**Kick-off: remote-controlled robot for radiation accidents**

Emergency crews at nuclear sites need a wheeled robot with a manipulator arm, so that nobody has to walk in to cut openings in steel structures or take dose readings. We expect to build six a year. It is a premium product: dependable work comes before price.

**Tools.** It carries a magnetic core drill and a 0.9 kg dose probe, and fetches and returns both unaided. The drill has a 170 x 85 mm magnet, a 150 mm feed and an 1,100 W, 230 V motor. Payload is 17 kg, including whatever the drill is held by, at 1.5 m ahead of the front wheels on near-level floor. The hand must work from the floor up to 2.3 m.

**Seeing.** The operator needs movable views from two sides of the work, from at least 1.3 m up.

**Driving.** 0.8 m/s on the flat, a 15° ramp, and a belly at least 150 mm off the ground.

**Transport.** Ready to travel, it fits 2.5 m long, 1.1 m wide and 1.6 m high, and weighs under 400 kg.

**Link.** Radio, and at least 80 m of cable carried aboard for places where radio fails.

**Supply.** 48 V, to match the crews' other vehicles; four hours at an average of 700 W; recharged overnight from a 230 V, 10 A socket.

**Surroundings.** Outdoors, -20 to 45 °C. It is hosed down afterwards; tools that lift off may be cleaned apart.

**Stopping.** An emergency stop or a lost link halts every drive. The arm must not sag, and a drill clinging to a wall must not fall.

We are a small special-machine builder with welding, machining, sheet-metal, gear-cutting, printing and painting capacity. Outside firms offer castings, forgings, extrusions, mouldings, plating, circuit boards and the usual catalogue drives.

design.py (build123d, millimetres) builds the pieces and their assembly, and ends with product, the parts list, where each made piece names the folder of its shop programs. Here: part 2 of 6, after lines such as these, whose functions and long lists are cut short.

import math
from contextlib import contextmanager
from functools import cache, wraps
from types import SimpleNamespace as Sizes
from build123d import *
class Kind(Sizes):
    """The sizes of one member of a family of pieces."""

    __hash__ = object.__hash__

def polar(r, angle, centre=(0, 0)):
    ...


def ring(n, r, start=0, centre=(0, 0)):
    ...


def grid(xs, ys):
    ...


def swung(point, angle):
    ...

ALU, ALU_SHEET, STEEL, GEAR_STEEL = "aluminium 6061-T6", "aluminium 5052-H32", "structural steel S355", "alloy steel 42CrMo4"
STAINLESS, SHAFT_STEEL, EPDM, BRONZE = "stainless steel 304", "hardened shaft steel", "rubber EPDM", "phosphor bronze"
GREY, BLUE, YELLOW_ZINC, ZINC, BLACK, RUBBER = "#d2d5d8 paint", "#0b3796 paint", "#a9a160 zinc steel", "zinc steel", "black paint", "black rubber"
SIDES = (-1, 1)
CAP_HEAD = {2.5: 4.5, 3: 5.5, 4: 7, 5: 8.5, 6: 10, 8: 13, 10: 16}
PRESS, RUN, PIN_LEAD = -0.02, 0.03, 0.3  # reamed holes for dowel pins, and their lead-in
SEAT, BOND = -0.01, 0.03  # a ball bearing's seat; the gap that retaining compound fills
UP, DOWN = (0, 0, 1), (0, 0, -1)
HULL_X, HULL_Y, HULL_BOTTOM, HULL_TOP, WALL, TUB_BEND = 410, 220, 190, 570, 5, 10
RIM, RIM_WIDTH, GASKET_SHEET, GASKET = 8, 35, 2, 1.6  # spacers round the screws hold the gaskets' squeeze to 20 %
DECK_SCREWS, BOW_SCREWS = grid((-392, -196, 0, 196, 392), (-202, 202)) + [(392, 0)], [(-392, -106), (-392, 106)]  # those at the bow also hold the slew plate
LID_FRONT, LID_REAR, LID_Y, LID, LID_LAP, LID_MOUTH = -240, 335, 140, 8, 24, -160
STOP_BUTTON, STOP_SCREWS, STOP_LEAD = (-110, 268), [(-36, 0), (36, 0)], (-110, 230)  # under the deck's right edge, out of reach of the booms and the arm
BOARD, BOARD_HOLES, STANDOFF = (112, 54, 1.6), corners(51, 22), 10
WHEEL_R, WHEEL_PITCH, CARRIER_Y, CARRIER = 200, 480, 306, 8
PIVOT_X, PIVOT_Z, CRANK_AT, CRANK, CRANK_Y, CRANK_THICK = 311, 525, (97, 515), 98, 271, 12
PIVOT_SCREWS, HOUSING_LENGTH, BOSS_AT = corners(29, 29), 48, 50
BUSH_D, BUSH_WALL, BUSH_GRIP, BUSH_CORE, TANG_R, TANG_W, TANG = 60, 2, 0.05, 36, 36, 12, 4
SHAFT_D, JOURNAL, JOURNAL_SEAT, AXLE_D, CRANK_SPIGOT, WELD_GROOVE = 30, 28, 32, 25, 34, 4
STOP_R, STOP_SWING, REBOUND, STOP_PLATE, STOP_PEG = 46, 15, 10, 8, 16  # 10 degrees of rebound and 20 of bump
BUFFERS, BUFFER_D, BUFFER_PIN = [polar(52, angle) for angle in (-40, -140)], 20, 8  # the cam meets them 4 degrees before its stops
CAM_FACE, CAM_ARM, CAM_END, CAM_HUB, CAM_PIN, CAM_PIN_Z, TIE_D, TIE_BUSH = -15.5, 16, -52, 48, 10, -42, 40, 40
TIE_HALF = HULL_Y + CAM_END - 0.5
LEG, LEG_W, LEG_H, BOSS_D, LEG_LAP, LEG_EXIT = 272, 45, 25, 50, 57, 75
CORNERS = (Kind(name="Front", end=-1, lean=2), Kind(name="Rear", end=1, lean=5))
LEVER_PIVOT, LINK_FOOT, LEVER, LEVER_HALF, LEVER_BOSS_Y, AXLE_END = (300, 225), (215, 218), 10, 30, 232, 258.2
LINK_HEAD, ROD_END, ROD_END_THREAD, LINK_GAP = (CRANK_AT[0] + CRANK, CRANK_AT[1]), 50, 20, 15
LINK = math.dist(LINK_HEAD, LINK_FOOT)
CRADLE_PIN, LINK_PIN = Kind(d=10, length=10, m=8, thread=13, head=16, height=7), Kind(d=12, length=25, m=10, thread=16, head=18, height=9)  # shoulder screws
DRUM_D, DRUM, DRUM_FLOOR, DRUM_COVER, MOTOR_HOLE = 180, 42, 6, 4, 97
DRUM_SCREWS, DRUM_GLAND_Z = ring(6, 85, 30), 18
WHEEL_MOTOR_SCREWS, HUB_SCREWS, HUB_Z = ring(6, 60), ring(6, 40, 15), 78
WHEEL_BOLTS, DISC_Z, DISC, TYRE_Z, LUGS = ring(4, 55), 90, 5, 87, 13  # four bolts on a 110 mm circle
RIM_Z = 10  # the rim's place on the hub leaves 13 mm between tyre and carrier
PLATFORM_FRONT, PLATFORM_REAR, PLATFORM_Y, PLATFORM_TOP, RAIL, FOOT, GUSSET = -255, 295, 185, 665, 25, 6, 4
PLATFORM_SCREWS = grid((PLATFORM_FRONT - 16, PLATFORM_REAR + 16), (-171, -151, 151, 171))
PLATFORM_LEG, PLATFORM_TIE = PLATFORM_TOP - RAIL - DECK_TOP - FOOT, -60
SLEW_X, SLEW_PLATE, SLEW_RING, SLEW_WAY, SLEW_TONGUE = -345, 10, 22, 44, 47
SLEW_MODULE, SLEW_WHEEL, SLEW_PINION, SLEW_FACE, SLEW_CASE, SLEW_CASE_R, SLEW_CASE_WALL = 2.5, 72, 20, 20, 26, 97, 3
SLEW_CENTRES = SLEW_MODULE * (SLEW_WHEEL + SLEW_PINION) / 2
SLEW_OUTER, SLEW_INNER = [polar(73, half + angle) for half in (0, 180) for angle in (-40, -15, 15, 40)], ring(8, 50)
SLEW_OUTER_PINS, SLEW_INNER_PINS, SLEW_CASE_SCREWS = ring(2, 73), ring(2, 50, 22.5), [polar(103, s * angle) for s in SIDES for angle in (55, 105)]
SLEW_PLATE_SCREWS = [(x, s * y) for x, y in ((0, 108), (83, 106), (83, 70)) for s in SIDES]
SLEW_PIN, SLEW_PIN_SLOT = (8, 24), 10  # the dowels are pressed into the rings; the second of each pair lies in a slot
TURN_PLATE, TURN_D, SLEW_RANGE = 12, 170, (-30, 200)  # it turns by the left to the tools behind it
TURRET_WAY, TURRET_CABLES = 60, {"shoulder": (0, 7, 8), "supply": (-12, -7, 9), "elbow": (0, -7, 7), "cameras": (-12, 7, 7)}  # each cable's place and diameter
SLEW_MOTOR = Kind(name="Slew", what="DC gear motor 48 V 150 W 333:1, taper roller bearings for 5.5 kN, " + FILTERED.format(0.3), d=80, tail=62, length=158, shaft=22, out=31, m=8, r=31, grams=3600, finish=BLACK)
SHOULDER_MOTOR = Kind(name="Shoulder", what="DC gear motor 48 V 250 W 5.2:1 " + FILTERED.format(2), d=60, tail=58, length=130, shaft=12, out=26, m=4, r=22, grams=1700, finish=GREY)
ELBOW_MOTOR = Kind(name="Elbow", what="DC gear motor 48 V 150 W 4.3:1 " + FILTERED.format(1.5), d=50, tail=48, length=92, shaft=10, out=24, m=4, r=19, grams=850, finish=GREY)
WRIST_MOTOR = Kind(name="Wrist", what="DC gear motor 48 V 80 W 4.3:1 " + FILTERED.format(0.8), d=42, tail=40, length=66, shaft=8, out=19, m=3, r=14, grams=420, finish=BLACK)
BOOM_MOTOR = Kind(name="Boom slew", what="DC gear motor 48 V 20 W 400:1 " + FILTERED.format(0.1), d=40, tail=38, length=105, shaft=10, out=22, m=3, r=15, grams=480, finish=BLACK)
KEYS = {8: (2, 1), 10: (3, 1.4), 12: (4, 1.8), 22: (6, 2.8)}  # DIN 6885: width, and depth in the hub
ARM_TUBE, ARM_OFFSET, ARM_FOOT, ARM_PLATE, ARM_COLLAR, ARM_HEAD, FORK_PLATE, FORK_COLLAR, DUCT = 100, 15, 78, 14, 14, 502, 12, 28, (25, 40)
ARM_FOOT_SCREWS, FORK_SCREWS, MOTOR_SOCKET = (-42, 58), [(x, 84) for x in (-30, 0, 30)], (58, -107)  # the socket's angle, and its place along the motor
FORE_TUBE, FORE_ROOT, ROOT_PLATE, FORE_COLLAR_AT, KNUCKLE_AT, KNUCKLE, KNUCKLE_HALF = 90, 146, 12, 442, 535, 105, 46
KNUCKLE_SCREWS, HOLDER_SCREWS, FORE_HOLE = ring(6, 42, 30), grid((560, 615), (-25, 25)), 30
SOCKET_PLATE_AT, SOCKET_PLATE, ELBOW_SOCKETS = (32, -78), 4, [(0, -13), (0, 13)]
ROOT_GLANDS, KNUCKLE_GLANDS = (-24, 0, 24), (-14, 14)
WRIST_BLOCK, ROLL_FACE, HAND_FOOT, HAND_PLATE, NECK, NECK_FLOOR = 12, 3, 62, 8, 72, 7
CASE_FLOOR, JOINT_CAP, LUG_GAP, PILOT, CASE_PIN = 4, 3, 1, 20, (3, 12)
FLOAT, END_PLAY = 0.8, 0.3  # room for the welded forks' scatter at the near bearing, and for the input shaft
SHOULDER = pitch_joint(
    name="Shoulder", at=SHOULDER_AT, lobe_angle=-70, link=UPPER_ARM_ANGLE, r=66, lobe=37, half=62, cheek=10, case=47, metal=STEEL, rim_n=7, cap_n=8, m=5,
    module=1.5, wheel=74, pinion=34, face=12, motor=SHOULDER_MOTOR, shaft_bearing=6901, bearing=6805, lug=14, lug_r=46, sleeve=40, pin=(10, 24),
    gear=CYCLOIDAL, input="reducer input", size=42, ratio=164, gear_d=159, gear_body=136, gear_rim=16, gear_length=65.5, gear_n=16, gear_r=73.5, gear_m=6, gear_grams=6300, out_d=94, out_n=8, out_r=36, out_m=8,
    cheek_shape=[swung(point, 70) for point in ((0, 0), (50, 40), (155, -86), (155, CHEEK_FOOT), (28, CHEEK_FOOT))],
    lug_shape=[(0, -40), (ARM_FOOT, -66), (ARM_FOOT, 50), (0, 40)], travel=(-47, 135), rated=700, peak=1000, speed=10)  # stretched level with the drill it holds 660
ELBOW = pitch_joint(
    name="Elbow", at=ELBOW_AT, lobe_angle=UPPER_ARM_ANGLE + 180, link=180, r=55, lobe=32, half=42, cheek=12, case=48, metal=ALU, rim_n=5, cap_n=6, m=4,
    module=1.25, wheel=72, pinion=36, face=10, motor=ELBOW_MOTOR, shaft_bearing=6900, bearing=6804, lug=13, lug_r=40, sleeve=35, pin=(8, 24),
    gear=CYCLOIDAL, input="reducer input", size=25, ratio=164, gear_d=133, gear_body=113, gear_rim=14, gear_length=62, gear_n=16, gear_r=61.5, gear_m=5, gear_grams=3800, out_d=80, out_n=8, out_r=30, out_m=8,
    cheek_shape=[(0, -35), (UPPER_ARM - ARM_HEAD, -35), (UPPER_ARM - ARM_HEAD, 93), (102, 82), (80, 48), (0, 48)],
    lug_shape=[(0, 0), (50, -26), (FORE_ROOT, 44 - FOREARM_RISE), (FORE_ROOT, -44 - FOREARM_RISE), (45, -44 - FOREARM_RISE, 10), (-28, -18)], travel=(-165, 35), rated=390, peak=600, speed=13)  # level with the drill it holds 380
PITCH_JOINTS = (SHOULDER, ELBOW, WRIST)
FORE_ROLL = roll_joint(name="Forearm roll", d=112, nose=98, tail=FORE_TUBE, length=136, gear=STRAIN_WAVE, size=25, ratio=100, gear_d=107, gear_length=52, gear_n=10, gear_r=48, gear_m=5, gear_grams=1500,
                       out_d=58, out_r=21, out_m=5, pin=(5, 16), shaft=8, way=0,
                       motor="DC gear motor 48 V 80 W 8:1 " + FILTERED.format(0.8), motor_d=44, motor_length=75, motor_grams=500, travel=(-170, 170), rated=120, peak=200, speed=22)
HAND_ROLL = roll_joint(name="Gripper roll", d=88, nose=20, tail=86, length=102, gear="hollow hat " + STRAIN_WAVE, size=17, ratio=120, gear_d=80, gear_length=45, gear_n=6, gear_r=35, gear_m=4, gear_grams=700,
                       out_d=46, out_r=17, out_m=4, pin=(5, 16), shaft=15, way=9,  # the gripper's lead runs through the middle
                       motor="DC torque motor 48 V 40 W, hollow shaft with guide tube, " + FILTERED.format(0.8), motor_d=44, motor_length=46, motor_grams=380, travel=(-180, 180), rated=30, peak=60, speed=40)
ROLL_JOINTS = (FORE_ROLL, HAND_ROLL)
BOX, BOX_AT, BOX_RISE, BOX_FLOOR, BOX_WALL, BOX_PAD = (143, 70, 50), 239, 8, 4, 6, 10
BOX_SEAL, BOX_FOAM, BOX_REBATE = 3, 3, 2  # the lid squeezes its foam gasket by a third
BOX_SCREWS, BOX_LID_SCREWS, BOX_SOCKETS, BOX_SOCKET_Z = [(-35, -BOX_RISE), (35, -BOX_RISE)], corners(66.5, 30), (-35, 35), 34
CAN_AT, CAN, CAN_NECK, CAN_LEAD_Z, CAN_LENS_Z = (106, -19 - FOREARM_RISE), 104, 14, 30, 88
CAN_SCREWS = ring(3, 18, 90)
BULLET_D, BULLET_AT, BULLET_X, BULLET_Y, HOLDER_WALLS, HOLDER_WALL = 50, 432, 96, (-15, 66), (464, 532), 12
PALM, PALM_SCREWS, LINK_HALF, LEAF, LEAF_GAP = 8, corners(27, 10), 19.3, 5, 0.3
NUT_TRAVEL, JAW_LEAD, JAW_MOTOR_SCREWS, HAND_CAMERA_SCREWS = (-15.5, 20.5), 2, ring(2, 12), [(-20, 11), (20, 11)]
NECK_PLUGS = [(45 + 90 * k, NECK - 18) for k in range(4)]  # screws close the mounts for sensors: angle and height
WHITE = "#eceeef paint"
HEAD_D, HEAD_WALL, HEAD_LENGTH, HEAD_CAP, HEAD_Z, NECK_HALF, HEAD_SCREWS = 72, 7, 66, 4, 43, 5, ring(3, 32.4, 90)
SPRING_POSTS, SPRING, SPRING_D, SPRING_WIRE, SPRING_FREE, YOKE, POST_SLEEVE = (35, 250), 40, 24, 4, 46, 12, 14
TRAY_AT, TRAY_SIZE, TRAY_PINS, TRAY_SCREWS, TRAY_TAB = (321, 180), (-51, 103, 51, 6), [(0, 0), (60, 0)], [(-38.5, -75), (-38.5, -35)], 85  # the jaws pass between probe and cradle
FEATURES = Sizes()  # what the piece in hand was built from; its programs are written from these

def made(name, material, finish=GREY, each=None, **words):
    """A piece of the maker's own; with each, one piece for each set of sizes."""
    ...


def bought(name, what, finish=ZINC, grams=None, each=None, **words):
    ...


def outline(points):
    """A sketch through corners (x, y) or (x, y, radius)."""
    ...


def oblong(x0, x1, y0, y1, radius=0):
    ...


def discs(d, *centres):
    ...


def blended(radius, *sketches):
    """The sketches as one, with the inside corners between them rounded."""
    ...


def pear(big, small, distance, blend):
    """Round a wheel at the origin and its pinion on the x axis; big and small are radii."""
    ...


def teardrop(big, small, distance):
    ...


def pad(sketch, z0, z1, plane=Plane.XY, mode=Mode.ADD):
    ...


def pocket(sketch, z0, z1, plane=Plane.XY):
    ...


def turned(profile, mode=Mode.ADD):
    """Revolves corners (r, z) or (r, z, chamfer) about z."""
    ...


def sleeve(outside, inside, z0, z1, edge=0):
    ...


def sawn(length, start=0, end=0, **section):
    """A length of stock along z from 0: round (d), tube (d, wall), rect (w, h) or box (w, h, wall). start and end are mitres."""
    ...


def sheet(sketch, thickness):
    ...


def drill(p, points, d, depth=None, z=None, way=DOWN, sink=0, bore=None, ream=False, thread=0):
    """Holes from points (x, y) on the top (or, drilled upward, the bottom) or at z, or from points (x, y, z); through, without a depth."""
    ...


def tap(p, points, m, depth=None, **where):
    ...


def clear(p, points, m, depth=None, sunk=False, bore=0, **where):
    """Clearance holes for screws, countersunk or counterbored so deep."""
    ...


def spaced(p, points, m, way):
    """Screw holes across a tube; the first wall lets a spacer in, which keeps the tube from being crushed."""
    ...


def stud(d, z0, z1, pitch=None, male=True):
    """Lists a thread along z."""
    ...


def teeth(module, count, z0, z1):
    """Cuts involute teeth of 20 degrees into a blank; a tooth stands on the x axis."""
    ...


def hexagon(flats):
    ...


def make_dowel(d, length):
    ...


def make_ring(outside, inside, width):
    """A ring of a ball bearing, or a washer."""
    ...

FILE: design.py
@bought("Breather vent", "membrane vent M12 IP67", "grey plastic", 4)
def make_breather_vent():
    with BuildPart() as p:
        turned([(0, -7), (6, -7), (6, 0), (8, 0), (8, 5, 1.5), (0, 5)])
        stud(12, 0, -7)
    return p.part


@bought("Stop button", "emergency stop button in a box IP67, two opening contacts", "red plastic", 120)
def make_stop_button():
    with BuildPart() as p:
        pad(oblong(-43, 43, -20, 20, 5), -3, 0)
        pad(oblong(-28, 28, -20, 20, 5), -52, -3)
        pad(discs(20, (0, -29)), -26, -20, Plane.XZ)
        pad(discs(40, (0, -29)), -36, -26, Plane.XZ)
        chamfer(p.edges().group_by(Axis.Y)[-1], 4)
        clear(p, STOP_SCREWS, 4, 3)
    return p.part


@bought("Main switch", "battery isolator 58 V 200 A, IP67, stem M20", "red plastic", 220)
def make_main_switch():
    with BuildPart() as p:
        turned([(0, -9), (10, -9), (10, 0), (30, 0), (30, 26, 3), (0, 26)])
        pad(oblong(-24, 24, -6, 6, 4), 26, 42)
        stud(20, 0, -9)
    return p.part


@bought("Mains inlet", "mains inlet 230 V 10 A, three poles, IP67 with cap, stem M20", "black plastic", 40)
def make_mains_inlet():
    with BuildPart() as p:
        turned([(0, -18), (10, -18), (10, 0), (15, 0), (15, 4), (13, 4), (13, 24, 2), (0, 24)])
        stud(20, 0, -12)
    return p.part


@bought("Earth lug", "ring terminal M5 with toothed washer", "copper", 2)
def make_earth_lug():
    with BuildPart() as p:
        pad(discs(10) + oblong(-3, 3, 0, 18) - discs(5.3), 0, 2)
    return p.part


# ================================================================ Suspension
def tangs(reach, width, radius):
    return [Rot(0, 0, turn) * oblong(-reach, reach, -width / 2, width / 2, radius) for turn in (0, 90)]


@made("Pivot housing", ALU)
def make_pivot_housing():
    with BuildPart() as p:
        pad(oblong(-38, 38, -38, 38, 9), 0, 6)
        pad(discs(66), 6, HOUSING_LENGTH)
        pocket(discs(BUSH_D), 0, HOUSING_LENGTH)
        chamfer(p.edges().filter_by(GeomType.CIRCLE).group_by(Axis.Z)[-1].sort_by(SortBy.RADIUS)[0], 0.8)
        pocket(discs(BUSH_D + 1) + tangs(TANG_R, TANG_W, 2), 0, TANG)
        clear(p, PIVOT_SCREWS, 8, z=6)
    return p.part


# The robot's weight winds it up 4 degrees; rated traction adds 6, and a corner meets its stop at 3.8 times its standing load.
TORSION_BUSH = "bonded polyurethane torsion spring bush 30 x 60 x 50, steel sleeve with four tangs, 20 N m a degree, to 30 degrees"


@bought("Torsion bush sleeve", TORSION_BUSH, "blackened steel", 150)
def make_torsion_bush_sleeve():  # pressed in from behind until its tangs, which carry the torque, lie in the housing's pockets
    with BuildPart() as p:
        pad(discs(BUSH_D + BUSH_GRIP) + tangs(TANG_R - 0.2, TANG_W - 0.04, 2), 0, TANG)
        pad(discs(BUSH_D + BUSH_GRIP), TANG, HOUSING_LENGTH)
        pocket(discs(BUSH_D - 2 * BUSH_WALL), 0, HOUSING_LENGTH)
    return p.part


@bought("Torsion bush", TORSION_BUSH, RUBBER, 85)
def make_torsion_bush():
    with BuildPart() as p:
        sleeve(BUSH_D - 2 * BUSH_WALL, BUSH_CORE, 0, HOUSING_LENGTH)
    return p.part


@bought("Torsion bush core", TORSION_BUSH, "blackened steel", 120)
def make_torsion_bush_core():  # serrations in its bore carry the torque; drawn as a plain press fit
    with BuildPart() as p:
        sleeve(BUSH_CORE, SHAFT_D - 0.03, 0.5, BOSS_AT)
    return p.part


@made("Stop plate", STEEL, ZINC)
def make_stop_plate():
    slot, tip = STOP_PEG + 0.6, STOP_R + 18
    sweep = STOP_SWING - math.degrees(0.3 / STOP_R) + 0.05
    half = [(38, 38, 6), (tip, 22, 8), (tip, -22, 8), (48, -44, 6)]
    with BuildPart() as p:
        with BuildSketch() as plate:
            add(outline(half + [(-x, y, r) for x, y, r in half[::-1]]) - discs(JOURNAL_SEAT + SEAT))
            with PolarLocations(0, 2):
                SlotArc(Edge.make_circle(STOP_R, start_angle=-sweep, end_angle=sweep), slot, mode=Mode.SUBTRACT)
        sheet(plate.sketch, STOP_PLATE)
        tap(p, PIVOT_SCREWS, 8)
        drill(p, BUFFERS, BUFFER_PIN + PRESS, ream=True)
    return p.part


@bought("Stop buffer", "rubber buffer sleeve 8 x 20 x 16, 90 Shore A", RUBBER, material="rubber NBR")
def make_stop_buffer():
    with BuildPart() as p:
        sleeve(BUFFER_D, BUFFER_PIN - 0.4, 0, CAM_ARM, 0.5)
    return p.part


@made("Stop cam", STEEL, ZINC)
def make_stop_cam():
    with BuildPart() as p:
        with BuildSketch() as arms:
            SlotCenterPoint((0, 0), (STOP_R, 0), 30)
        pad(blended(12, arms.sketch, discs(CAM_HUB)), CAM_FACE - CAM_ARM, CAM_FACE)
        pad(discs(CAM_HUB), CAM_END, CAM_FACE - CAM_ARM)
        pocket(discs(JOURNAL), CAM_END, CAM_FACE)
        drill(p, ring(2, STOP_R), STOP_PEG + PRESS, CAM_ARM, ream=True)
        drill(p, [(CAM_HUB / 2, 0, CAM_PIN_Z)], CAM_PIN + PRESS, CAM_HUB, way=(-1, 0, 0), ream=True)
    return p.part


@bought("Cam pin", "hardened dowel pin ISO 8734 10 x 45", "steel", material="bearing steel 100Cr6")
def make_cam_pin():
    return make_dowel(CAM_PIN, 45)


@bought("{0.name} bush", "bronze bush 28 x 32 x {0.length}", "bronze", each=(Kind(name="Pivot", length=10), Kind(name="Tie", length=TIE_BUSH)), material=BRONZE)
def make_journal_bush(bush):
    with BuildPart() as p:
        sleeve(JOURNAL_SEAT + 0.03, JOURNAL + 0.02, 0, bush.length, 0.4)
    return p.part


@made("Pivot tie", STEEL, ZINC)
def make_pivot_tie():  # it keeps the left and the right leg's shafts in line, so that the hull's sides take no bending
    seat, bore, end = JOURNAL_SEAT / 2, TIE_D / 2 - 5, TIE_HALF
    with BuildPart() as p:
        turned([(TIE_D / 2, -end, 0.5), (TIE_D / 2, end, 0.5), (seat, end, 0.5), (seat, end - TIE_BUSH), (bore, end - TIE_BUSH), (bore, TIE_BUSH - end), (seat, TIE_BUSH - end), (seat, -end, 0.5)])
    return p.part


def pivot_shaft(p, end, head):
    journal = JOURNAL / 2 - 0.02
    turned([(0, end), (journal, end, 1), (journal, -4), (SHAFT_D / 2, -4, 0.5), (SHAFT_D / 2, BOSS_AT), *head])
    drill(p, [(journal, 0, CAM_PIN_Z)], CAM_PIN + PRESS, JOURNAL, way=(-1, 0, 0), ream=True)  # level, in the neutral plane of the wheel's load


@made("Leg shaft", GEAR_STEEL)
def make_leg_shaft():
    with BuildPart() as p:
        pivot_shaft(p, CAM_END - TIE_BUSH, [(BOSS_D / 2, BOSS_AT), (BOSS_D / 2, BOSS_AT + LEG_H + 6, 1), (0, BOSS_AT + LEG_H + 6)])
    return p.part


@made("Crank shaft", GEAR_STEEL)
def make_crank_shaft():
    face = CRANK_Y - HULL_Y
    with BuildPart() as p:
        spigot = [(CRANK_SPIGOT / 2 - 0.1, face), (CRANK_SPIGOT / 2 - 0.1, face + CRANK_THICK, WELD_GROOVE), (0, face + CRANK_THICK)]  # the weld fills the groove and is ground flush
        pivot_shaft(p, CAM_END - 3, [(BUSH_CORE / 2, BOSS_AT), (BUSH_CORE / 2, face), *spigot])
    return p.part


@made("Crank", STEEL)
def make_crank():
    with BuildPart() as p:
        sheet(teardrop(26, 17, CRANK) - discs(CRANK_SPIGOT), CRANK_THICK)
        drill(p, [(CRANK, 0)], LINK_PIN.d, ream=True, bore=(LINK_PIN.head + 1, CRANK_THICK + LINK_GAP - LINK_PIN.length))
    return p.part


@made("Leg", STEEL)
def make_leg():
    with BuildPart() as p:
        sawn(LEG - 10, w=LEG_W, h=LEG_H, wall=3)
        pocket(discs(BOSS_D, (0, LEG)), -LEG_H, LEG_H, Plane.XZ)
        drill(p, [(0, LEG_H / 2, LEG - LEG_EXIT)], 22, 3, way=(0, -1, 0))
    return p.part


def wheel_plate(p, sketch):
    sheet(sketch - discs(MOTOR_HOLE), CARRIER)
    clear(p, WHEEL_MOTOR_SCREWS, 8)


@made("{0.name} carrier", STEEL, each=CORNERS)
def make_carrier(corner):
    pivot = (corner.end * (PIVOT_X - WHEEL_PITCH), PIVOT_Z - WHEEL_R)
    on_leg = lambda u, v: tuple(a + b for a, b in zip(pivot, swung((corner.end * u, -v), corner.lean)))
    root = [polar(DRUM_D / 2 - 5, 90 + corner.end * angle) for angle in (10, 110)]
    with BuildPart() as p:
        arm = outline([root[0], on_leg(LEG_W / 2, LEG - LEG_LAP), (*on_leg(-LEG_W / 2, LEG - LEG_LAP), 4), (*on_leg(-LEG_W / 2, LEG + 8), 12), root[1]])
        wheel_plate(p, discs(DRUM_D) + arm)
    return p.part


@made("Middle carrier", STEEL)
def make_middle_carrier():
    with BuildPart() as p:
        wheel_plate(p, discs(DRUM_D))
    return p.part


@made("Middle lever", STEEL)
def make_middle_lever():
    end = (LEVER_PIVOT[0], LEVER_PIVOT[1] - WHEEL_R)
    with BuildPart() as p:
        beam = Rot(0, 0, math.degrees(math.atan2(end[1], end[0]))) * teardrop(LEVER_HALF + 2, LEVER_HALF - 2, math.hypot(*end))
        sheet(blended(25, discs(DRUM_D), beam) - discs(40.2, end), LEVER)
        clear(p, DRUM_SCREWS, 5)
        drill(p, [(LINK_FOOT[0], LINK_FOOT[1] - WHEEL_R)], LINK_PIN.d, ream=True)
    return p.part


@made("Lever boss", STEEL)
def make_lever_boss():
    with BuildPart() as p:
        sleeve(40, 30, 0, 26, 0.5)
    return p.part


@bought("Lever bush", "flanged bronze bush 25 x 30 x 28", "bronze", 50, material=BRONZE)
def make_lever_bush():
    with BuildPart() as p:
        turned([(12.54, -2), (19, -2), (19, 0), (15.01, 0), (15.01, 26), (12.54, 26)])
    return p.part


@made("Lever axle", SHAFT_STEEL, "hard chrome steel")
def make_lever_axle():
    with BuildPart() as p:
        sawn(2 * AXLE_END, d=AXLE_D)
        tap(p, [(0, 0)], 8, 18)
        tap(p, [(0, 0)], 8, 18, way=UP)
    return p.part


@made("Axle seal", EPDM, RUBBER)
def make_axle_seal():
    with BuildPart() as p:
        sheet(discs(45) - discs(AXLE_D - 0.6), GASKET_SHEET)
    return p.part


@bought("Axle collar", "slit clamp collar 25 x 45 x 8", grams=65)
def make_axle_collar():
    with BuildPart() as p:
        pad(discs(45) - discs(AXLE_D) - oblong(0, 25, -0.8, 0.8), 0, 8)
    return p.part


WASHERS = (Kind(name="End", d=29), Kind(name="Axle", d=40))


@made("{0.name} washer", STAINLESS, "stainless steel", each=WASHERS)
def make_end_washer(washer):
    with BuildPart() as p:
        sheet(discs(washer.d), 4)
        clear(p, [(0, 0)], 8)
    return p.part


ROD_END_WORDS = "clevis eye M12 female with bronze bush, bore 12"


@bought("{0.name} rod end", ROD_END_WORDS, lambda end: end.finish, 90, each=(Kind(name="Upper", finish="stainless steel"), Kind(name="Lower", finish="blackened steel")))
def make_rod_end(end):
    half = LINK_GAP / 2 - 0.2
    with BuildPart() as p:
        pad(discs(28) + oblong(0, ROD_END, -10, 10) - discs(LINK_PIN.d + 0.05), -half, half)
        tap(p, [(ROD_END, 0, 0)], 12, ROD_END_THREAD + 4, way=(-1, 0, 0))
    return p.part


@made("Link rod", STAINLESS, "stainless steel")
def make_link_rod():
    length = round(LINK - 2 * (ROD_END - ROD_END_THREAD))
    with BuildPart() as p:
        sleeve(12, 0, 0, length)
        stud(12, 0, 32)
        stud(12, length, length - 32)
    return p.part


@bought("Link nut", "ISO4035 M12x1.5")
def make_link_nut():
    with BuildPart() as p:
        pad(hexagon(18) - discs(12), 0, 6)
    return p.part


@bought("Shoulder screw {0.d}x{0.length}", "shoulder screw ISO 7379 {0.d} x {0.length}, M{0.m}, with thread lock", grams=lambda pin: 22 if pin is CRADLE_PIN else 48, each=(CRADLE_PIN, LINK_PIN))
def make_shoulder_screw(pin):
    r, top = pin.d / 2 - 0.01, pin.length + pin.height
    with BuildPart() as p:
        turned([(0, -pin.thread), (pin.m / 2, -pin.thread, 0.6), (pin.m / 2, 0), (r, 0), (r, pin.length), (pin.head / 2, pin.length), (pin.head / 2, top, 0.6), (0, top)])
        pocket(hexagon(pin.d / 2), top - 4, top)
        stud(pin.m, 0, -pin.thread)
    return p.part


@bought("Link washer", "ISO7089 M10")
def make_link_washer():
    return make_ring(20, 10.5, 2)


# ================================================================ Wheels
@made("Wheel drum", ALU)
def make_wheel_drum():
    r = DRUM_D / 2
    with BuildPart() as p:
        turned([(MOTOR_HOLE / 2, 0), (r, 0, 0.5), (r, DRUM, 0.5), (r - 10, DRUM, 0.5), (r - 10, DRUM_FLOOR), (MOTOR_HOLE / 2, DRUM_FLOOR)])
        clear(p, WHEEL_MOTOR_SCREWS, 8, DRUM_FLOOR, way=UP)
        tap(p, DRUM_SCREWS, 5, 12)
        tap(p, [(r, 0, DRUM_GLAND_Z)], 16, 10.6, way=(-1, 0, 0))
    return p.part


@made("Drum cover", ALU_SHEET)
def make_drum_cover():
    with BuildPart() as p:
        sheet(discs(DRUM_D), DRUM_COVER)
        clear(p, DRUM_SCREWS, 5)
    return p.part


WHEEL_MOTOR = "DC gear motor 48 V 250 W 63:1 for wheels, taper roller bearings, brake 4 N m, encoder, EMC filter, IP65"


@bought("Wheel motor", WHEEL_MOTOR, BLACK, 4300)
def make_wheel_motor():
    with BuildPart() as p:
        turned([(0, -42), (47.5, -42, 2), (47.5, 0), (70, 0), (70, 15), (60, 15), (60, HUB_Z - 8, 2), (35, HUB_Z - 8), (35, 30), (0, 30)])
        tap(p, WHEEL_MOTOR_SCREWS, 8, 13, z=0, way=UP)
    return p.part


@bought("Wheel motor flange", WHEEL_MOTOR, "steel", 900)
def make_wheel_motor_flange():
    with BuildPart() as p:
        turned([(0, 30.1), (34.95, 30.1), (34.95, HUB_Z - 7.9), (50, HUB_Z - 7.9), (50, HUB_Z), (20, HUB_Z), (20, HUB_Z + 4, 0.5), (0, HUB_Z + 4)])
        tap(p, HUB_SCREWS, 6, 7.9, z=HUB_Z)
    return p.part


@made("Wheel hub", ALU, "#77787c anodised aluminium")
def make_wheel_hub():
    face = RIM_Z + DISC_Z - HUB_Z
    with BuildPart() as p:
        turned([(0, 5), (20.02, 5), (20.02, 0, 0.5), (68, 0, 1), (68, face, 1), (32.5, face), (32.5, face + DISC + 1, 0.8), (0, face + DISC + 1)])
        clear(p, HUB_SCREWS, 6, z=face, bore=face - 13)
        tap(p, WHEEL_BOLTS, 10, z=face)
    return p.part


@bought("Wheel rim", "aluminium wheel 8 x 6 inch, 4 x 110, with valve", "polished aluminium", 1300, material=ALU)
def make_wheel_rim():
    face, disc = 2 * TYRE_Z - 10, DISC_Z + DISC
    with BuildPart() as p:
        turned([(111, face, 1), (94, face, 1.5), (93, 141, 2), (82, 135, 2), (79, disc + 6), (74, disc), (32.6, disc), (32.6, DISC_Z), (76, DISC_Z), (79, 86), (82, 46), (94, 36), (94, 10),
                (111, 10), (111, 14), (97, 14), (97, 38), (85, 48), (83, DISC_Z), (85, 131), (97, 138), (97, face - 4), (111, face - 4)])
        for count, r, sweep, width, z in ((8, 102.5, 13, 8, face - 4), (4, 57, 20, 14, DISC_Z)):
            with BuildSketch(Plane.XY.offset(z)):
                with PolarLocations(0, count, 180 / count):
                    SlotArc(Edge.make_circle(r, start_angle=-sweep, end_angle=sweep), width)
            extrude(amount=DISC, mode=Mode.SUBTRACT)
        drill(p, ring(8, 102.5), 8, 4)
        clear(p, WHEEL_BOLTS, 10, DISC, z=disc)
        pad(discs(10), 0, 24, Plane((-84, 0, 128), z_dir=(1, 0, 1.1)))
    return p.part


@bought("Tyre", "tractor tread tyre 16 x 6.5-8", RUBBER, 3200, material="rubber NR")
def make_tyre():
    bead, seat = TYRE_Z - 14, 95  # the beads are stretched 2 % onto the rim
    lug_rows = ((-7, 0, 178, WHEEL_R), (18, 9, 177, WHEEL_R - 0.5), (44, 17, 174, 197), (66, 22, 165, 192), (81, 24.5, 157, 165))  # across, turn, foot, top
    with BuildPart() as p:
        with BuildSketch(Plane.XZ):
            with BuildLine():
                for s in SIDES:
                    Polyline((112, s * bead), (seat, s * bead), (seat, s * (bead - 10)), (112, s * (bead - 10)))
                    ThreePointArc((112, s * bead), (135, s * 82), (162, s * 83))
                    ThreePointArc((162, s * 83), (176, s * 68), (183, s * 46))
                    ThreePointArc((112, s * (bead - 10)), (150, s * 74), (172, s * 46))
                ThreePointArc((183, -46), (186, 0), (183, 46))
                ThreePointArc((172, -46), (175, 0), (172, 46))
            make_face()
        revolve(axis=Axis.Z)
        lug = loft([Pos(0, 0, z) * Rot(0, 0, turn) * outline([(foot, -15), (top, -8.5), (top, 8.5), (foot, 15)]) for z, turn, foot, top in lug_rows], ruled=True, mode=Mode.PRIVATE)
        with PolarLocations(0, LUGS, -90):
            add([lug, mirror(lug, Plane.XY, mode=Mode.PRIVATE).rotate(Axis.Z, 180 / LUGS)])
    return p.part


# ================================================================ Gearmotors and pinions
MOTORS = (SLEW_MOTOR, SHOULDER_MOTOR, ELBOW_MOTOR, WRIST_MOTOR, BOOM_MOTOR)


@bought("{0.name} motor", "{0.what}", lambda motor: motor.finish, lambda motor: motor.grams, each=MOTORS)
def make_motor(motor):
    r, tail, bore, pilot = motor.d / 2, motor.tail / 2, motor.shaft / 2 + 0.02, motor.shaft / 2 + 2.98
    with BuildPart() as p:
        turned([(0, -motor.length), (tail, -motor.length, 1.5), (tail, -0.4 * motor.length), (r, -0.4 * motor.length), (r, 0), (pilot, 0), (pilot, 3, 0.4), (bore, 3), (bore, -15), (0, -15)])
        tap(p, ring(4, motor.r, 45), motor.m, max(10, 2 * motor.m + 2), z=0)
        if motor is SHOULDER_MOTOR:
            tap(p, [(*polar(tail, MOTOR_SOCKET[0]), MOTOR_SOCKET[1])], 16, 10, way=(*polar(-1, MOTOR_SOCKET[0]), 0))
    return p.part


@bought("{0.name} motor shaft", "{0.what}", "steel", each=MOTORS)
def make_motor_shaft(motor):
    width, depth = KEYS[motor.shaft]
    with BuildPart() as p:
        sleeve(motor.shaft - BOND, 0, -14.9, motor.out, 0.4)
        pad(oblong(0, motor.shaft / 2 + depth - 0.2, -width / 2, width / 2), 8, motor.out - 1)
    return p.part


def pinion(p, module, count, face, shaft):
    width, depth = KEYS[shaft]
    sleeve(module * (count + 2), shaft, 0, face, 0.3)
    FEATURES.blank, FEATURES.keyway = p.part, {"type": "keyway", "w": width, "to": shaft / 2 + depth}
    pocket(oblong(0, shaft / 2 + depth, -width / 2, width / 2), 0, face)
    teeth(module, count, 0, face)


# ================================================================ Platform and turret
@made("Platform rail", STEEL)
def make_platform_rail():
    with BuildPart() as p:
        sawn(PLATFORM_REAR - PLATFORM_FRONT, w=RAIL, h=RAIL, wall=3)
        clear(p, [(0, RAIL / 2, x - PLATFORM_FRONT) for x in SPRING_POSTS], 10, way=(0, -1, 0))
    return p.part


@made("Platform cross tube", STEEL)
def make_platform_cross_tube():
    with BuildPart() as p:
        sawn(2 * (PLATFORM_Y - RAIL), w=RAIL, h=RAIL, wall=3)
        spaced(p, [(0, RAIL / 2, PLATFORM_Y - RAIL + TRAY_AT[1] + y) for _, y in TRAY_SCREWS], 6, (0, -1, 0))
    return p.part


@made("Platform front tube", STEEL)
def make_platform_front_tube():
    with BuildPart() as p:
        sawn(2 * (PLATFORM_Y - RAIL), w=RAIL, h=RAIL, wall=3)
    return p.part


@made("Platform leg", STEEL)
def make_platform_leg():
    with BuildPart() as p:
        sawn(PLATFORM_LEG, w=RAIL, h=RAIL, wall=3)
    return p.part


@made("Platform foot", STEEL)
def make_platform_foot():
    with BuildPart() as p:
        sheet(oblong(-30, 28, 141, 190, 3), FOOT)
        clear(p, [(16, y) for _, y in PLATFORM_SCREWS[2:4]], 8)
    return p.part


@made("Platform gusset", STEEL)
def make_platform_gusset():
    with BuildPart() as p:
        sheet(outline([(0, 0), (115, 0), (115, -6), (10, 2 - PLATFORM_LEG), (0, 2 - PLATFORM_LEG)]) - discs(26, (22, -18)) - discs(15, (58, -12)), GUSSET)
    return p.part


def dowel_slot(points):
    """The second dowel's seat, which gives room along the line to the first."""
    with BuildSketch() as sketch:
        with Locations(points[1]):
            SlotOverall(SLEW_PIN_SLOT, SLEW_PIN[0] + RUN, rotation=math.degrees(math.atan2(points[1][1], points[1][0])))
    return sketch.sketch

@made("Slew plate", STEEL)
def make_slew_plate():  # the ring's dowels and the motor's pilot are bored in one set-up, and so fix the gears' centres
    motor = (SLEW_CENTRES, 0)
    with BuildPart() as p:
        plate = blended(6, discs(2 * SLEW_CASE_R), oblong(-63, LID_FRONT - 4 - SLEW_X, -120, 120, 8), discs(2 * SLEW_TONGUE, motor))
        sheet(plate - discs(SLEW_WAY) - discs(SLEW_MOTOR.shaft + 6, motor), SLEW_PLATE)
        tap(p, SLEW_INNER, 8)
        drill(p, SLEW_INNER_PINS[:1], SLEW_PIN[0] + RUN, ream=True)
        pocket(dowel_slot(SLEW_INNER_PINS), 0, SLEW_PLATE)
        tap(p, SLEW_CASE_SCREWS, 4)
        clear(p, ring(4, SLEW_MOTOR.r, 45, motor), SLEW_MOTOR.m, sunk=True)
        clear(p, [(x - SLEW_X, y) for x, y in BOW_SCREWS], 8, sunk=True)
        clear(p, SLEW_PLATE_SCREWS, 8)
    return p.part


SLEW_BEARING = "crossed roller slewing ring 80 x 185 x 22, sealed, with hardened outer teeth, module 2.5, 72 teeth"


@bought("Slew bearing outer ring", SLEW_BEARING, "steel", 2100, material=GEAR_STEEL)
def make_slew_bearing_outer_ring():
    r, top = SLEW_MODULE * (SLEW_WHEEL + 2) / 2, SLEW_RING + 1
    with BuildPart() as p:
        turned([(62, 1), (r, 1, 0.3), (r, 1 + SLEW_FACE, 0.3), (TURN_D / 2, 1 + SLEW_FACE), (TURN_D / 2, top), (62, top)])
        tap(p, SLEW_OUTER, 8, SLEW_RING)
        drill(p, SLEW_OUTER_PINS, SLEW_PIN[0] + PRESS, 13, ream=True)
        teeth(SLEW_MODULE, SLEW_WHEEL, 1, 1 + SLEW_FACE)
    return p.part


@bought("Slew bearing inner ring", SLEW_BEARING, "steel", 1100, material=GEAR_STEEL)
def make_slew_bearing_inner_ring():
    with BuildPart() as p:
        turned([(40, 0, 0.5), (60, 0), (60, 1), (62, 1), (62, SLEW_RING), (40, SLEW_RING, 0.5)])
        clear(p, SLEW_INNER, 8, bore=11)
        drill(p, SLEW_INNER_PINS, SLEW_PIN[0] + PRESS, ream=True)
    return p.part


@made("Slew pinion", GEAR_STEEL, "steel")
def make_slew_pinion():
    with BuildPart() as p:
        pinion(p, SLEW_MODULE, SLEW_PINION, SLEW_FACE, SLEW_MOTOR.shaft)
    return p.part


@made("Slew case", ALU)
def make_slew_case():  # a guard over ring and pinion
    lobe, wall = SLEW_MODULE * (SLEW_PINION + 2) / 2 + 5.5, SLEW_CASE_WALL
    with BuildPart() as p:
        pad(pear(SLEW_CASE_R, lobe, SLEW_CENTRES, 10), 0, SLEW_CASE)
        pad(blended(4.5, pear(SLEW_CASE_R, lobe, SLEW_CENTRES, 10), discs(14, *SLEW_CASE_SCREWS)), 0, 4)
        pocket(pear(SLEW_CASE_R - wall, lobe - wall, SLEW_CENTRES, 3), 0, SLEW_CASE - wall)
        pocket(discs(TURN_D + 2), 0, SLEW_CASE)
        clear(p, SLEW_CASE_SCREWS, 4, z=4)
    return p.part


@bought("Turret seal", "split cable entry seal for a hole of 60, four ways", RUBBER, 50, material=EPDM)
def make_turret_seal():
    with BuildPart() as p:
        pad(discs(TURRET_WAY + 3.2) - [discs(d, (x, y)) for x, y, d in TURRET_CABLES.values()], 0, TURN_PLATE)
    return p.part


@made("Turn plate", STEEL)
def make_turn_plate():
    with BuildPart() as p:
        sheet(discs(TURN_D) - discs(TURRET_WAY), TURN_PLATE)
        clear(p, SLEW_OUTER, 8, sunk=True)
        drill(p, SLEW_OUTER_PINS[:1], SLEW_PIN[0] + RUN, ream=True)
        pocket(dowel_slot(SLEW_OUTER_PINS), 0, TURN_PLATE)
    return p.part


# ================================================================ Pitch joints: shoulder, elbow and wrist
def cheek_outline(j, r):
    return blended(9, discs(2 * r), discs(2 * j.lobe, (j.centres, 0)), outline(j.cheek_shape))


def access_holes(p, j, turn=0):
    """The far lug's screws and their driver pass here."""
    drill(p, [swung(point, turn) for point in j.lug_screws], CAP_HEAD[j.out_m] + 0.5)


@made("{0.name} near cheek", lambda j: j.metal, each=PITCH_JOINTS)
def make_near_cheek(j):
    with BuildPart() as p:
        pad(cheek_outline(j, j.r) - discs(j.spigot) - discs(j.motor.d + 1, (j.centres, 0)), 0, j.cheek)
        access_holes(p, j, j.phase)
        tap(p, j.trunnion_screws, j.m)
        tap(p, j.case_screws, j.motor.m)
    return p.part


@made("{0.name} far cheek", lambda j: j.metal, each=PITCH_JOINTS)
def make_far_cheek(j):
    with BuildPart() as p:
        pad(cheek_outline(j, j.gear_d / 2 + 3) - discs(j.pilot), 0, j.cheek)
        tap(p, j.gear_screws, j.gear_m)
    return p.part


def lug_outline(j):
    return blended(9, discs(2 * j.lug_r), outline(j.lug_shape))


def dowel_seats(p, points, d, depth):
    """Round a pilot bore, and cut in one set-up with it: the dowels are pressed in here, and slide into a reducer's flange."""
    drill(p, points, d + PRESS, depth, way=UP, sink=d + 2 * PIN_LEAD, ream=True)


def lug_screw_holes(p, j):
    if j is SHOULDER:
        tap(p, [(ARM_FOOT, -y, j.lug / 2) for y in ARM_FOOT_SCREWS], 4, 13, way=(-1, 0, 0))


@made("{0.name} near lug", ALU, each=PITCH_JOINTS)
def make_near_lug(j):
    with BuildPart() as p:
        pad(lug_outline(j) - discs(min(j.seat - 3, j.sleeve - 4)), 0, j.lug)
        pocket(discs(j.seat + SEAT), j.lug - j.seat_width, j.lug)
        access_holes(p, j)
        lug_screw_holes(p, j)
        if j is ELBOW:
            tap(p, [(CAN_AT[0] + u, CAN_AT[1] + v) for u, v in CAN_SCREWS], 4)
    return p.part


@made("{0.name} far lug", ALU, each=PITCH_JOINTS)
def make_far_lug(j):
    with BuildPart() as p:
        pad(lug_outline(j) - discs(PILOT), 0, j.lug)
        clear(p, j.lug_screws, j.out_m)
        dowel_seats(p, j.lug_pins, j.pin[0], j.lug)
        lug_screw_holes(p, j)
    return p.part


@made("{0.name} shaft sleeve", ALU, each=PITCH_JOINTS)
def make_shaft_sleeve(j):
    with BuildPart() as p:
        sawn(2 * (j.half - LUG_GAP - j.lug), d=j.sleeve, wall=2)
    return p.part


@made("{0.name} gear case", ALU, each=PITCH_JOINTS)
def make_gear_case(j):
    with BuildPart() as p:
        pad(pear(j.r, j.lobe, j.centres, 12), 0, j.case)
        pocket(pear(j.room, j.lobe - 7.5, j.centres, 3), CASE_FLOOR, j.case)
        pocket(discs(j.spigot), 0, CASE_FLOOR)
        drill(p, [(j.centres, 0)], j.motor.shaft + 6, z=CASE_FLOOR, ream=True)
        clear(p, j.trunnion_screws, j.m, z=CASE_FLOOR)
        clear(p, j.case_screws + j.motor_screws, j.motor.m, z=CASE_FLOOR, sunk=True)
        tap(p, j.cover_screws, 3, 8)
        drill(p, j.case_pins, CASE_PIN[0] + PRESS, CASE_PIN[1] - j.cover + 1, ream=True)
    return p.part


@made("{0.name} gear cover", ALU, each=PITCH_JOINTS)
def make_gear_cover(j):
    with BuildPart() as p:
        pad(pear(j.r, j.lobe, j.centres, 12) - discs(j.shaft_seat + SEAT) - discs(2 * j.pinion_cap_r - 15, (j.centres, 0)), 0, j.cover)
        clear(p, j.cover_screws, 3)
        drill(p, j.case_pins, CASE_PIN[0] + RUN, ream=True)  # two dowels keep the shaft's bearings in line
        tap(p, j.cap_screws + j.pinion_cap_screws, 3)
    return p.part


@made("{0.name} bearing cap", ALU, each=PITCH_JOINTS)
def make_bearing_cap(j):
    with BuildPart() as p:
        turned([(0, 1), (j.shaft_seat / 2 - 1.5, 1), (j.shaft_seat / 2 - 1.5, 0), (j.cap_r, 0), (j.cap_r, JOINT_CAP, 0.5), (0, JOINT_CAP)])
        clear(p, j.cap_screws, 3)
    return p.part


@made("{0.name} pinion cap", ALU_SHEET, each=PITCH_JOINTS)
def make_pinion_cap(j):
    with BuildPart() as p:
        sheet(discs(2 * j.pinion_cap_r, (j.centres, 0)), JOINT_CAP)
        clear(p, j.pinion_cap_screws, 3)
    return p.part


@made("{0.name} trunnion", STAINLESS, "stainless steel", each=PITCH_JOINTS)
def make_trunnion(j):
    r, bore, shoulder = j.out_r + 1.2 * j.m + 1, j.shaft / 2 + 1, -CASE_FLOOR - j.cheek - LUG_GAP
    nose, end, seat = j.spigot / 2 - 0.01, shoulder - j.seat_width, (j.shaft_seat + SEAT) / 2
    with BuildPart() as p:
        turned([(bore, end), (j.journal / 2, end, 0.5), (j.journal / 2, shoulder + FLOAT), (nose, shoulder + FLOAT, 0.5), (nose, 0), (r, 0), (r, j.flange, 0.3),
                (seat, j.flange, 0.3), (seat, j.flange - j.cover), (j.shaft_seat / 2 - 1.5, j.flange - j.cover), (j.shaft_seat / 2 - 1.5, 0), (bore, 0)])
        clear(p, j.trunnion_screws, j.m, j.flange, sunk=True)
    return p.part


def cross_pin(j):
    return 4 if j.shaft > 10 else 3


@made("{0.name} input shaft", SHAFT_STEEL, "steel", each=PITCH_JOINTS)
def make_input_shaft(j):
    with BuildPart() as p:
        sawn(j.shaft_end + j.half + j.cheek + j.case + j.cover, d=j.shaft)
        pocket(oblong(j.shaft / 2 - 1, j.shaft, -j.shaft, j.shaft), 0, j.back - 16)
        drill(p, [(j.shaft / 2, 0, j.shaft_end + j.half + j.cheek + j.pin_z)], cross_pin(j) + PRESS, way=(-1, 0, 0), ream=True)
    return p.part


@made("{0.name} gear wheel", GEAR_STEEL, "steel", each=PITCH_JOINTS)
def make_gear_wheel(j):
    r, bore, boss, hub, z0, z1 = j.module * (j.wheel + 2) / 2, j.shaft / 2 + 0.01, j.shaft / 2 + 1.3, j.shaft / 2 + 5, j.teeth_z, j.teeth_z + j.face
    with BuildPart() as p:
        turned([(bore, z0 - 1), (boss, z0 - 1), (boss, z0), (r, z0, 0.3), (r, z1, 0.3), (hub, z1), (hub, j.case - 1), (boss, j.case - 1), (boss, j.case - END_PLAY), (bore, j.case - END_PLAY, 0.3)])
        drill(p, [(hub, 0, j.pin_z)], cross_pin(j) + PRESS, 2 * hub, way=(-1, 0, 0), ream=True)
        drill(p, ring(6, 0.58 * r), round(0.4 * r), z=z1)
        teeth(j.module, j.wheel, z0, z1)
    return p.part


@made("{0.name} pinion", GEAR_STEEL, "steel", each=PITCH_JOINTS)
def make_pinion(j):
    with BuildPart() as p:
        pinion(p, j.module, j.pinion, j.face + 2, j.motor.shaft)
    return p.part


@bought("{0.name} reducer", "{0.reducer}", "steel", lambda j: round(0.78 * j.gear_grams), each=PITCH_JOINTS)
def make_reducer(j):
    r, bore, pilot, body = j.gear_d / 2, j.out_d / 2 + 0.03, j.pilot / 2 - 0.01, j.gear_body / 2
    with BuildPart() as p:
        turned([(bore, -4), (pilot, -4, 0.5), (pilot, 0), (r, 0), (r, j.gear_rim), (body, j.gear_rim), (body, j.back), (0, j.back), (0, j.back - 4), (15.03, j.back - 4), (15.03, 12), (bore, 12)])
        clear(p, j.gear_screws, j.gear_m, j.gear_rim, z=j.gear_rim)
        tap(p, j.can_screws, 3, 7)
    return p.part


@bought("{0.name} reducer flange", "{0.reducer}", "steel", lambda j: round(0.2 * j.gear_grams), each=PITCH_JOINTS)
def make_reducer_flange(j):
    face, bore = -j.cheek - LUG_GAP, j.shaft / 2 + 1
    with BuildPart() as p:
        turned([(bore, face - 4), (PILOT / 2 - 0.01, face - 4, 0.5), (PILOT / 2 - 0.01, face), (j.out_d / 2, face, 0.5), (j.out_d / 2, 11.95), (bore, 11.95)])
        tap(p, j.lug_screws, j.out_m, 2 * j.out_m + 2, z=face, way=UP)
        drill(p, [(x, -y) for x, y in j.lug_pins], j.pin[0] + RUN, j.pin[1] / 2 + 1, z=face, way=UP, sink=j.pin[0] + 2 * PIN_LEAD, ream=True)
    return p.part


@bought("{0.name} {0.input}", "{0.reducer}", "steel", lambda j: round(0.02 * j.gear_grams), each=PITCH_JOINTS)
def make_reducer_input(j):
    with BuildPart() as p:
        pad(discs(30) - (discs(j.shaft + 0.02) - oblong(j.shaft / 2 - 0.99, j.shaft, -j.shaft, j.shaft)), 12.05, j.back - 4.05)
    return p.part


@made("{0.name} reducer can", ALU, each=PITCH_JOINTS)
def make_reducer_can(j):
    r, body, heads = j.gear_d / 2, j.gear_body / 2 + 0.5, j.gear_rim + j.gear_m + 1
    with BuildPart() as p:
        turned([(0, j.back), (body, j.back), (body, heads), (r + 0.5, heads), (r + 0.5, 0.3, 0.5), (r + 3, 0.3, 0.3), (r + 3, heads + 3, 2), (body + 2.5, heads + 3), (body + 2.5, j.back + 3, 2), (0, j.back + 3)])
        clear(p, j.can_screws, 3, 3)
    return p.part


# ================================================================ Roll joints: forearm and gripper
@made("{0.name} housing", ALU, each=ROLL_JOINTS)
def make_roll_housing(j):
    r, tail, seat, recess, hole = j.d / 2, j.tail / 2, j.gear_d / 2, j.motor_flange / 2 + 0.5, j.motor_d / 2 + 0.02
    with BuildPart() as p:
        turned([(r, 0, 1), (r, -j.nose), (tail, -j.nose - r + tail), (tail, -j.length), (tail - 3, -j.length), (tail - 3, -j.recess - 9), (hole, -j.recess - 9),
                (hole, -j.recess), (recess, -j.recess), (recess, -j.gear_length), (seat, -j.gear_length), (seat, 0, 0.8)])
        tap(p, j.gear_screws, j.gear_m, 17, z=-j.gear_length)
        tap(p, j.motor_screws, 3, 9, z=-j.recess)
    return p.part


@bought("{0.name} reducer", "{0.reducer}", "steel", lambda j: round(0.6 * j.gear_grams), each=ROLL_JOINTS)
def make_roll_reducer(j):
    r, bore = j.gear_d / 2 - 0.01, j.out_d / 2 + 0.03
    with BuildPart() as p:
        turned([(12.03, -j.gear_length), (r, -j.gear_length, 0.5), (r, 0), (bore, 0), (bore, -14), (12.03, -14)])
        clear(p, j.gear_screws, j.gear_m, bore=j.gear_length - 15)
    return p.part


@bought("{0.name} reducer flange", "{0.reducer}", "steel", lambda j: round(0.3 * j.gear_grams), each=ROLL_JOINTS)
def make_roll_reducer_flange(j):
    with BuildPart() as p:
        turned([(j.way / 2, -13.95), (j.out_d / 2, -13.95), (j.out_d / 2, ROLL_FACE), (PILOT / 2 - 0.01, ROLL_FACE), (PILOT / 2 - 0.01, ROLL_FACE + 4, 0.5), (j.way / 2, ROLL_FACE + 4)])
        tap(p, j.out_screws, j.out_m, 14, z=ROLL_FACE)
        drill(p, j.out_pins, j.pin[0] + RUN, j.pin[1] / 2 + 1, z=ROLL_FACE, sink=j.pin[0] + 2 * PIN_LEAD, ream=True)
    return p.part


def d_shaft(d, less=0):
    return discs(d - less) - oblong((d - less) / 2 - 1, d, -d, d)


@bought("{0.name} wave generator", "{0.reducer}", "steel", each=ROLL_JOINTS)
def make_roll_wave_generator(j):
    with BuildPart() as p:
        pad(discs(24) - d_shaft(j.shaft), 1 - j.gear_length, -14.05)
    return p.part


@bought("{0.name} motor", "{0.motor}", BLACK, lambda j: j.motor_grams - 15, each=ROLL_JOINTS)
def make_roll_motor(j):
    bore, way = j.shaft / 2 + 0.02, j.way / 2
    guide_tube = [(way + 1, -10), (way + 1, j.recess - 15), (way, j.recess - 15)] if way else [(0, -10)]
    with BuildPart() as p:
        turned([(way, 4 - j.motor_length), (j.motor_d / 2, 4 - j.motor_length, 1), (j.motor_d / 2, 0), (j.motor_flange / 2, 0), (j.motor_flange / 2, 4), (bore, 4), (bore, -10), *guide_tube])
        clear(p, j.motor_screws, 3, 4, z=4)
    return p.part


@bought("{0.name} motor shaft", "{0.motor}", "steel", 15, each=ROLL_JOINTS)
def make_roll_motor_shaft(j):
    with BuildPart() as p:
        sleeve(j.shaft, 0, -9.9, 8)
        pad(d_shaft(j.shaft, 0.02), 8, 30)
        if j.way:
            pocket(discs(j.way + 2.4), -10, 30)
    return p.part


# ================================================================ Links
def arm_foot_screws():
    """They back up the lugs' welds."""
    return grid([s * (SHOULDER.half - LUG_GAP - SHOULDER.lug / 2) for s in SIDES], ARM_FOOT_SCREWS)


@made("Arm foot plate", ALU)
def make_arm_foot_plate():
    with BuildPart() as p:
        pad(oblong(1 - SHOULDER.half, SHOULDER.half - 1, -52, 78, 4) - discs(50, (0, 0)), 0, ARM_PLATE)
        clear(p, arm_foot_screws(), 4)
    return p.part


@made("Arm collar", ALU)
def make_arm_collar():
    y = ARM_TUBE / 2 + 0.2
    with BuildPart() as p:
        turned([(y, 0, 0.5), (y + 9, 0), (y + 9, ARM_COLLAR, 3), (y, ARM_COLLAR)])
    return p.part


@made("Arm tube", ALU)
def make_arm_tube():
    with BuildPart() as p:
        sawn(ARM_HEAD - FORK_PLATE - ARM_FOOT - ARM_PLATE, d=ARM_TUBE, wall=4)
    return p.part


@made("Arm duct", ALU)
def make_arm_duct():
    with BuildPart() as p:
        sawn(ARM_HEAD - FORK_PLATE - FORK_COLLAR - ARM_FOOT - ARM_PLATE - ARM_COLLAR, w=DUCT[1], h=DUCT[0], wall=2)
    return p.part


@made("Fork collar", ALU)
def make_fork_collar():
    half = ELBOW.half + ELBOW.cheek
    with BuildPart() as p:
        pad(outline([(-half, 54, 4), (half, 54, 4), (half, -34, 6), (22, -76, 6), (-22, -76, 6), (-half, -34, 6)]) - discs(ARM_TUBE + 0.4), 0, FORK_COLLAR)
    return p.part


@made("Fork plate", ALU)
def make_fork_plate():
    half = ELBOW.half + ELBOW.cheek
    with BuildPart() as p:
        sheet(oblong(-half, half, -37, 93, 2) - discs(50, (0, 22)), FORK_PLATE)
        tap(p, FORK_SCREWS, 4)
    return p.part


@made("Forearm root plate", ALU)
def make_forearm_root_plate():
    with BuildPart() as p:
        sheet(oblong(-47, 47, -47, 47, 8), ROOT_PLATE)
        tap(p, [(0, y) for y in ROOT_GLANDS], 12)
    return p.part


@made("Elbow socket plate", ALU_SHEET)
def make_elbow_socket_plate():
    half = ELBOW.half - LUG_GAP - ELBOW.lug
    with BuildPart() as p:
        sheet(oblong(-half, half, -30, 30), SOCKET_PLATE)
        tap(p, ELBOW_SOCKETS, 16)
    return p.part


@made("Forearm tube", ALU)
def make_forearm_tube():
    with BuildPart() as p:
        sawn(KNUCKLE_AT - FORE_ROOT - ROOT_PLATE, d=FORE_TUBE, wall=3)
        drill(p, [(0, -FORE_TUBE / 2, BOX_AT - FORE_ROOT - ROOT_PLATE)], FORE_HOLE, 7, way=(0, 1, 0))
    return p.part


@bought("Tube grommet", "rubber grommet for a hole of 30, bore 25", RUBBER, material=EPDM)
def make_tube_grommet():  # bent to the tube
    with BuildPart() as p:
        pad(discs(FORE_TUBE + 3) - discs(FORE_TUBE), -FORE_HOLE, FORE_HOLE)
        pad(discs(FORE_HOLE + 4), 0, FORE_TUBE, Plane.XZ, Mode.INTERSECT)
        add(extrude(Plane.XZ * discs(FORE_HOLE + 0.6), amount=FORE_TUBE, mode=Mode.PRIVATE) & Cylinder(FORE_TUBE / 2, FORE_TUBE, mode=Mode.PRIVATE))
        pocket(discs(FORE_TUBE - 6), -FORE_HOLE, FORE_HOLE)
        pocket(discs(FORE_HOLE - 5), 0, FORE_TUBE, Plane.XZ)
    return p.part


@made("Forearm collar", ALU)
def make_forearm_collar():
    with BuildPart() as p:
        sleeve(FORE_TUBE + 9, FORE_TUBE + 0.4, 0, 18, 0.8)
    return p.part


@made("Knuckle", ALU)
def make_knuckle():
    half, middle = KNUCKLE_HALF, KNUCKLE_AT + KNUCKLE / 2
    with BuildPart() as p:
        pad(oblong(-KNUCKLE / 2, KNUCKLE / 2, -half, half, 4), -half, half)
        pocket(discs(74), 4 - half, half)
        tap(p, KNUCKLE_SCREWS, 3, 8)
        for s in SIDES:
            drill(p, [(s * KNUCKLE / 2, 0, 0)], 45, 26, way=(-s, 0, 0))
        tap(p, [(u - middle, -half, v) for u, v in HOLDER_SCREWS], 5, 10, way=(0, 1, 0))
        tap(p, [(x, half, 0) for x in KNUCKLE_GLANDS], 12, 17, way=(0, -1, 0))
    return p.part


@made("Knuckle cover", ALU_SHEET)
def make_knuckle_cover():
    with BuildPart() as p:
        sheet(discs(2 * KNUCKLE_HALF), 6)
        clear(p, KNUCKLE_SCREWS, 3)
    return p.part


@made("Wrist block", ALU)
def make_wrist_block():
    with BuildPart() as p:
        sleeve(96, PILOT, 0, WRIST_BLOCK, 0.5)
        clear(p, FORE_ROLL.out_screws, FORE_ROLL.out_m, way=UP)
        dowel_seats(p, FORE_ROLL.out_pins, FORE_ROLL.pin[0], WRIST_BLOCK)
    return p.part


@made("Hand foot plate", ALU_SHEET)
def make_hand_foot_plate():
    with BuildPart() as p:
        sheet(discs(HAND_ROLL.d), HAND_PLATE)
        tap(p, [(0, 0)], 12)
    return p.part


# ================================================================ What the forearm carries
@made("Box pad", ALU)
def make_box_pad():
    with BuildPart() as p:
        sheet(oblong(-50, 50, -BOX_RISE - 10, -BOX_RISE + 10), BOX_PAD)
        tap(p, BOX_SCREWS, 5)
    return p.part


def box_room(wall):
    x, y = BOX[0] / 2 - wall, BOX[1] / 2 - wall
    return oblong(-x, x, -y, y, 17 - wall)


@made("Driver box", ALU)
def make_driver_box():
    x, y = BOX[0] / 2, BOX[1] / 2
    with BuildPart() as p:
        pad(oblong(-x, x, -y, y, 2), 0, BOX[2])
        pocket(box_room(BOX_WALL), BOX_FLOOR, BOX[2])
        pocket(box_room(BOX_WALL - BOX_SEAL), BOX[2] - BOX_REBATE, BOX[2])
        tap(p, BOX_LID_SCREWS, 3, 8)
        tap(p, BOARD_HOLES, 3, z=BOX_FLOOR)
        clear(p, BOX_SCREWS, 5, z=BOX_FLOOR)
        tap(p, [(u, -y, BOX_SOCKET_Z) for u in BOX_SOCKETS], 16, BOX_WALL, way=(0, 1, 0))
    return p.part


@made("Driver box gasket", "foam", RUBBER)
def make_driver_box_gasket():  # closed-cell EPDM
    with BuildPart() as p:
        sheet(box_room(BOX_WALL - BOX_SEAL) - box_room(BOX_WALL), BOX_FOAM)
    return p.part


@made("Driver box lid", ALU_SHEET)
def make_driver_box_lid():
    with BuildPart() as p:
        sheet(oblong(-BOX[0] / 2, BOX[0] / 2, -BOX[1] / 2, BOX[1] / 2, 2), 3)
        clear(p, BOX_LID_SCREWS, 3)
    return p.part


@made("Elbow camera can", ALU, WHITE)
def make_elbow_camera_can():
    r, bore = HEAD_D / 2, HEAD_D / 2 - HEAD_WALL
    with BuildPart() as p:
        turned([(0, 0), (25, 0, 0.5), (25, CAN_NECK), (31, CAN_NECK), (31, CAN_NECK + 4), (r - 2, CAN_NECK + 4, 1), (r - 2, CAN - 36), (r, CAN - 34), (r, CAN), (bore, CAN), (bore, CAN_NECK + 7), (0, CAN_NECK + 7)])
        clear(p, CAN_SCREWS, 4, z=CAN_NECK + 7)
        tap(p, HEAD_SCREWS, 3, 7)
        tap(p, [(r, 0, CAN_LENS_Z)], 16, HEAD_WALL + 1.2, way=(-1, 0, 0))
        drill(p, [(0, 2 - r, CAN_LEAD_Z)], 10, HEAD_WALL, way=(0, 1, 0))
    return p.part


@made("Camera holder", "PETG", "#ebe6d2 plastic")
def make_camera_holder():
    low, high, x = BULLET_Y[0] - 33, BULLET_Y[1] + 33, BULLET_X - KNUCKLE_HALF
    wall = outline([(0, low), (x + 33, low, 10), (x + 33, BULLET_Y[0] + 24, 10), (x + 22, sum(BULLET_Y) / 2, 10), (x + 33, BULLET_Y[1] - 24, 10), (x + 33, high, 10), (x - 33, high, 10), (0, 40)])
    with BuildPart() as p:
        pad(oblong(0, 8, low, 40), HOLDER_WALLS[0], HOLDER_SCREWS[-1][0] + 10)
        pad(oblong(0, x + 23, low, low + 5), HOLDER_WALLS[0], HOLDER_WALLS[1])
        for z in HOLDER_WALLS:
            pad(wall - discs(BULLET_D + 0.4, *[(x, y) for y in BULLET_Y]), z, z + HOLDER_WALL)
        clear(p, [(8, v, u) for u, v in HOLDER_SCREWS], 5, 8, way=(-1, 0, 0))
        drill(p, [(x + 33, y, z + HOLDER_WALL / 2) for y in BULLET_Y for z in HOLDER_WALLS], 6, 8.2, way=(-1, 0, 0))
    return p.part


@bought("Thread insert", "INSERT M5x7", "brass")
def make_thread_insert():
    with BuildPart() as p:
        sleeve(6, 5, -7, 0)
    return p.part


@bought("Set screw M5x8, nylon patch", "ISO4026 M5x8")
def make_set_screw():
    with BuildPart() as p:
        sleeve(5, 0, -8, 0, 0.5)
        pocket(hexagon(2.5), -2, 0)
    return p.part


@bought("Forearm camera", "bullet camera with ring lamp 24 V 6 W IP68", "#3d4247 paint", 420)
def make_forearm_camera():
    r = BULLET_D / 2
    with BuildPart() as p:
        turned([(0, -14), (4, -14), (4, 0), (r, 0, 1.5), (r, 150), (r + 4, 154), (r + 4, 164), (r + 11, 166), (r + 11, 178, 2), (r + 4, 178), (r + 4, 175), (0, 175)])
    return p.part


# ================================================================ Gripper
@made("Gripper neck", ALU)
def make_gripper_neck():
    with BuildPart() as p:
        turned([(PILOT / 2, 0, 0.4), (47, 0, 1), (47, NECK_FLOOR, 1), (33, NECK_FLOOR), (33, NECK), (25, NECK, 0.5), (25, NECK_FLOOR), (PILOT / 2, NECK_FLOOR)])
        clear(p, HAND_ROLL.out_screws, HAND_ROLL.out_m, z=NECK_FLOOR)
        dowel_seats(p, HAND_ROLL.out_pins, HAND_ROLL.pin[0], NECK_FLOOR)
        tap(p, PALM_SCREWS, 4, 10)
        for angle, z in NECK_PLUGS:
            tap(p, [(*polar(33, angle), z)], 5, 8.3, way=(*polar(-1, angle), 0))
        drill(p, [(0, 33, 16)], 8, 8.8, way=(0, -1, 0))
    return p.part


@made("Palm", STEEL, YELLOW_ZINC)
def make_palm():
    with BuildPart() as p:
        sheet(oblong(-38, 38, -LINK_HALF - LEAF_GAP, LINK_HALF + LEAF_GAP) - discs(14.5), PALM)
        clear(p, PALM_SCREWS, 4, sunk=True)
        clear(p, JAW_MOTOR_SCREWS, 3, sunk=True)
    return p.part
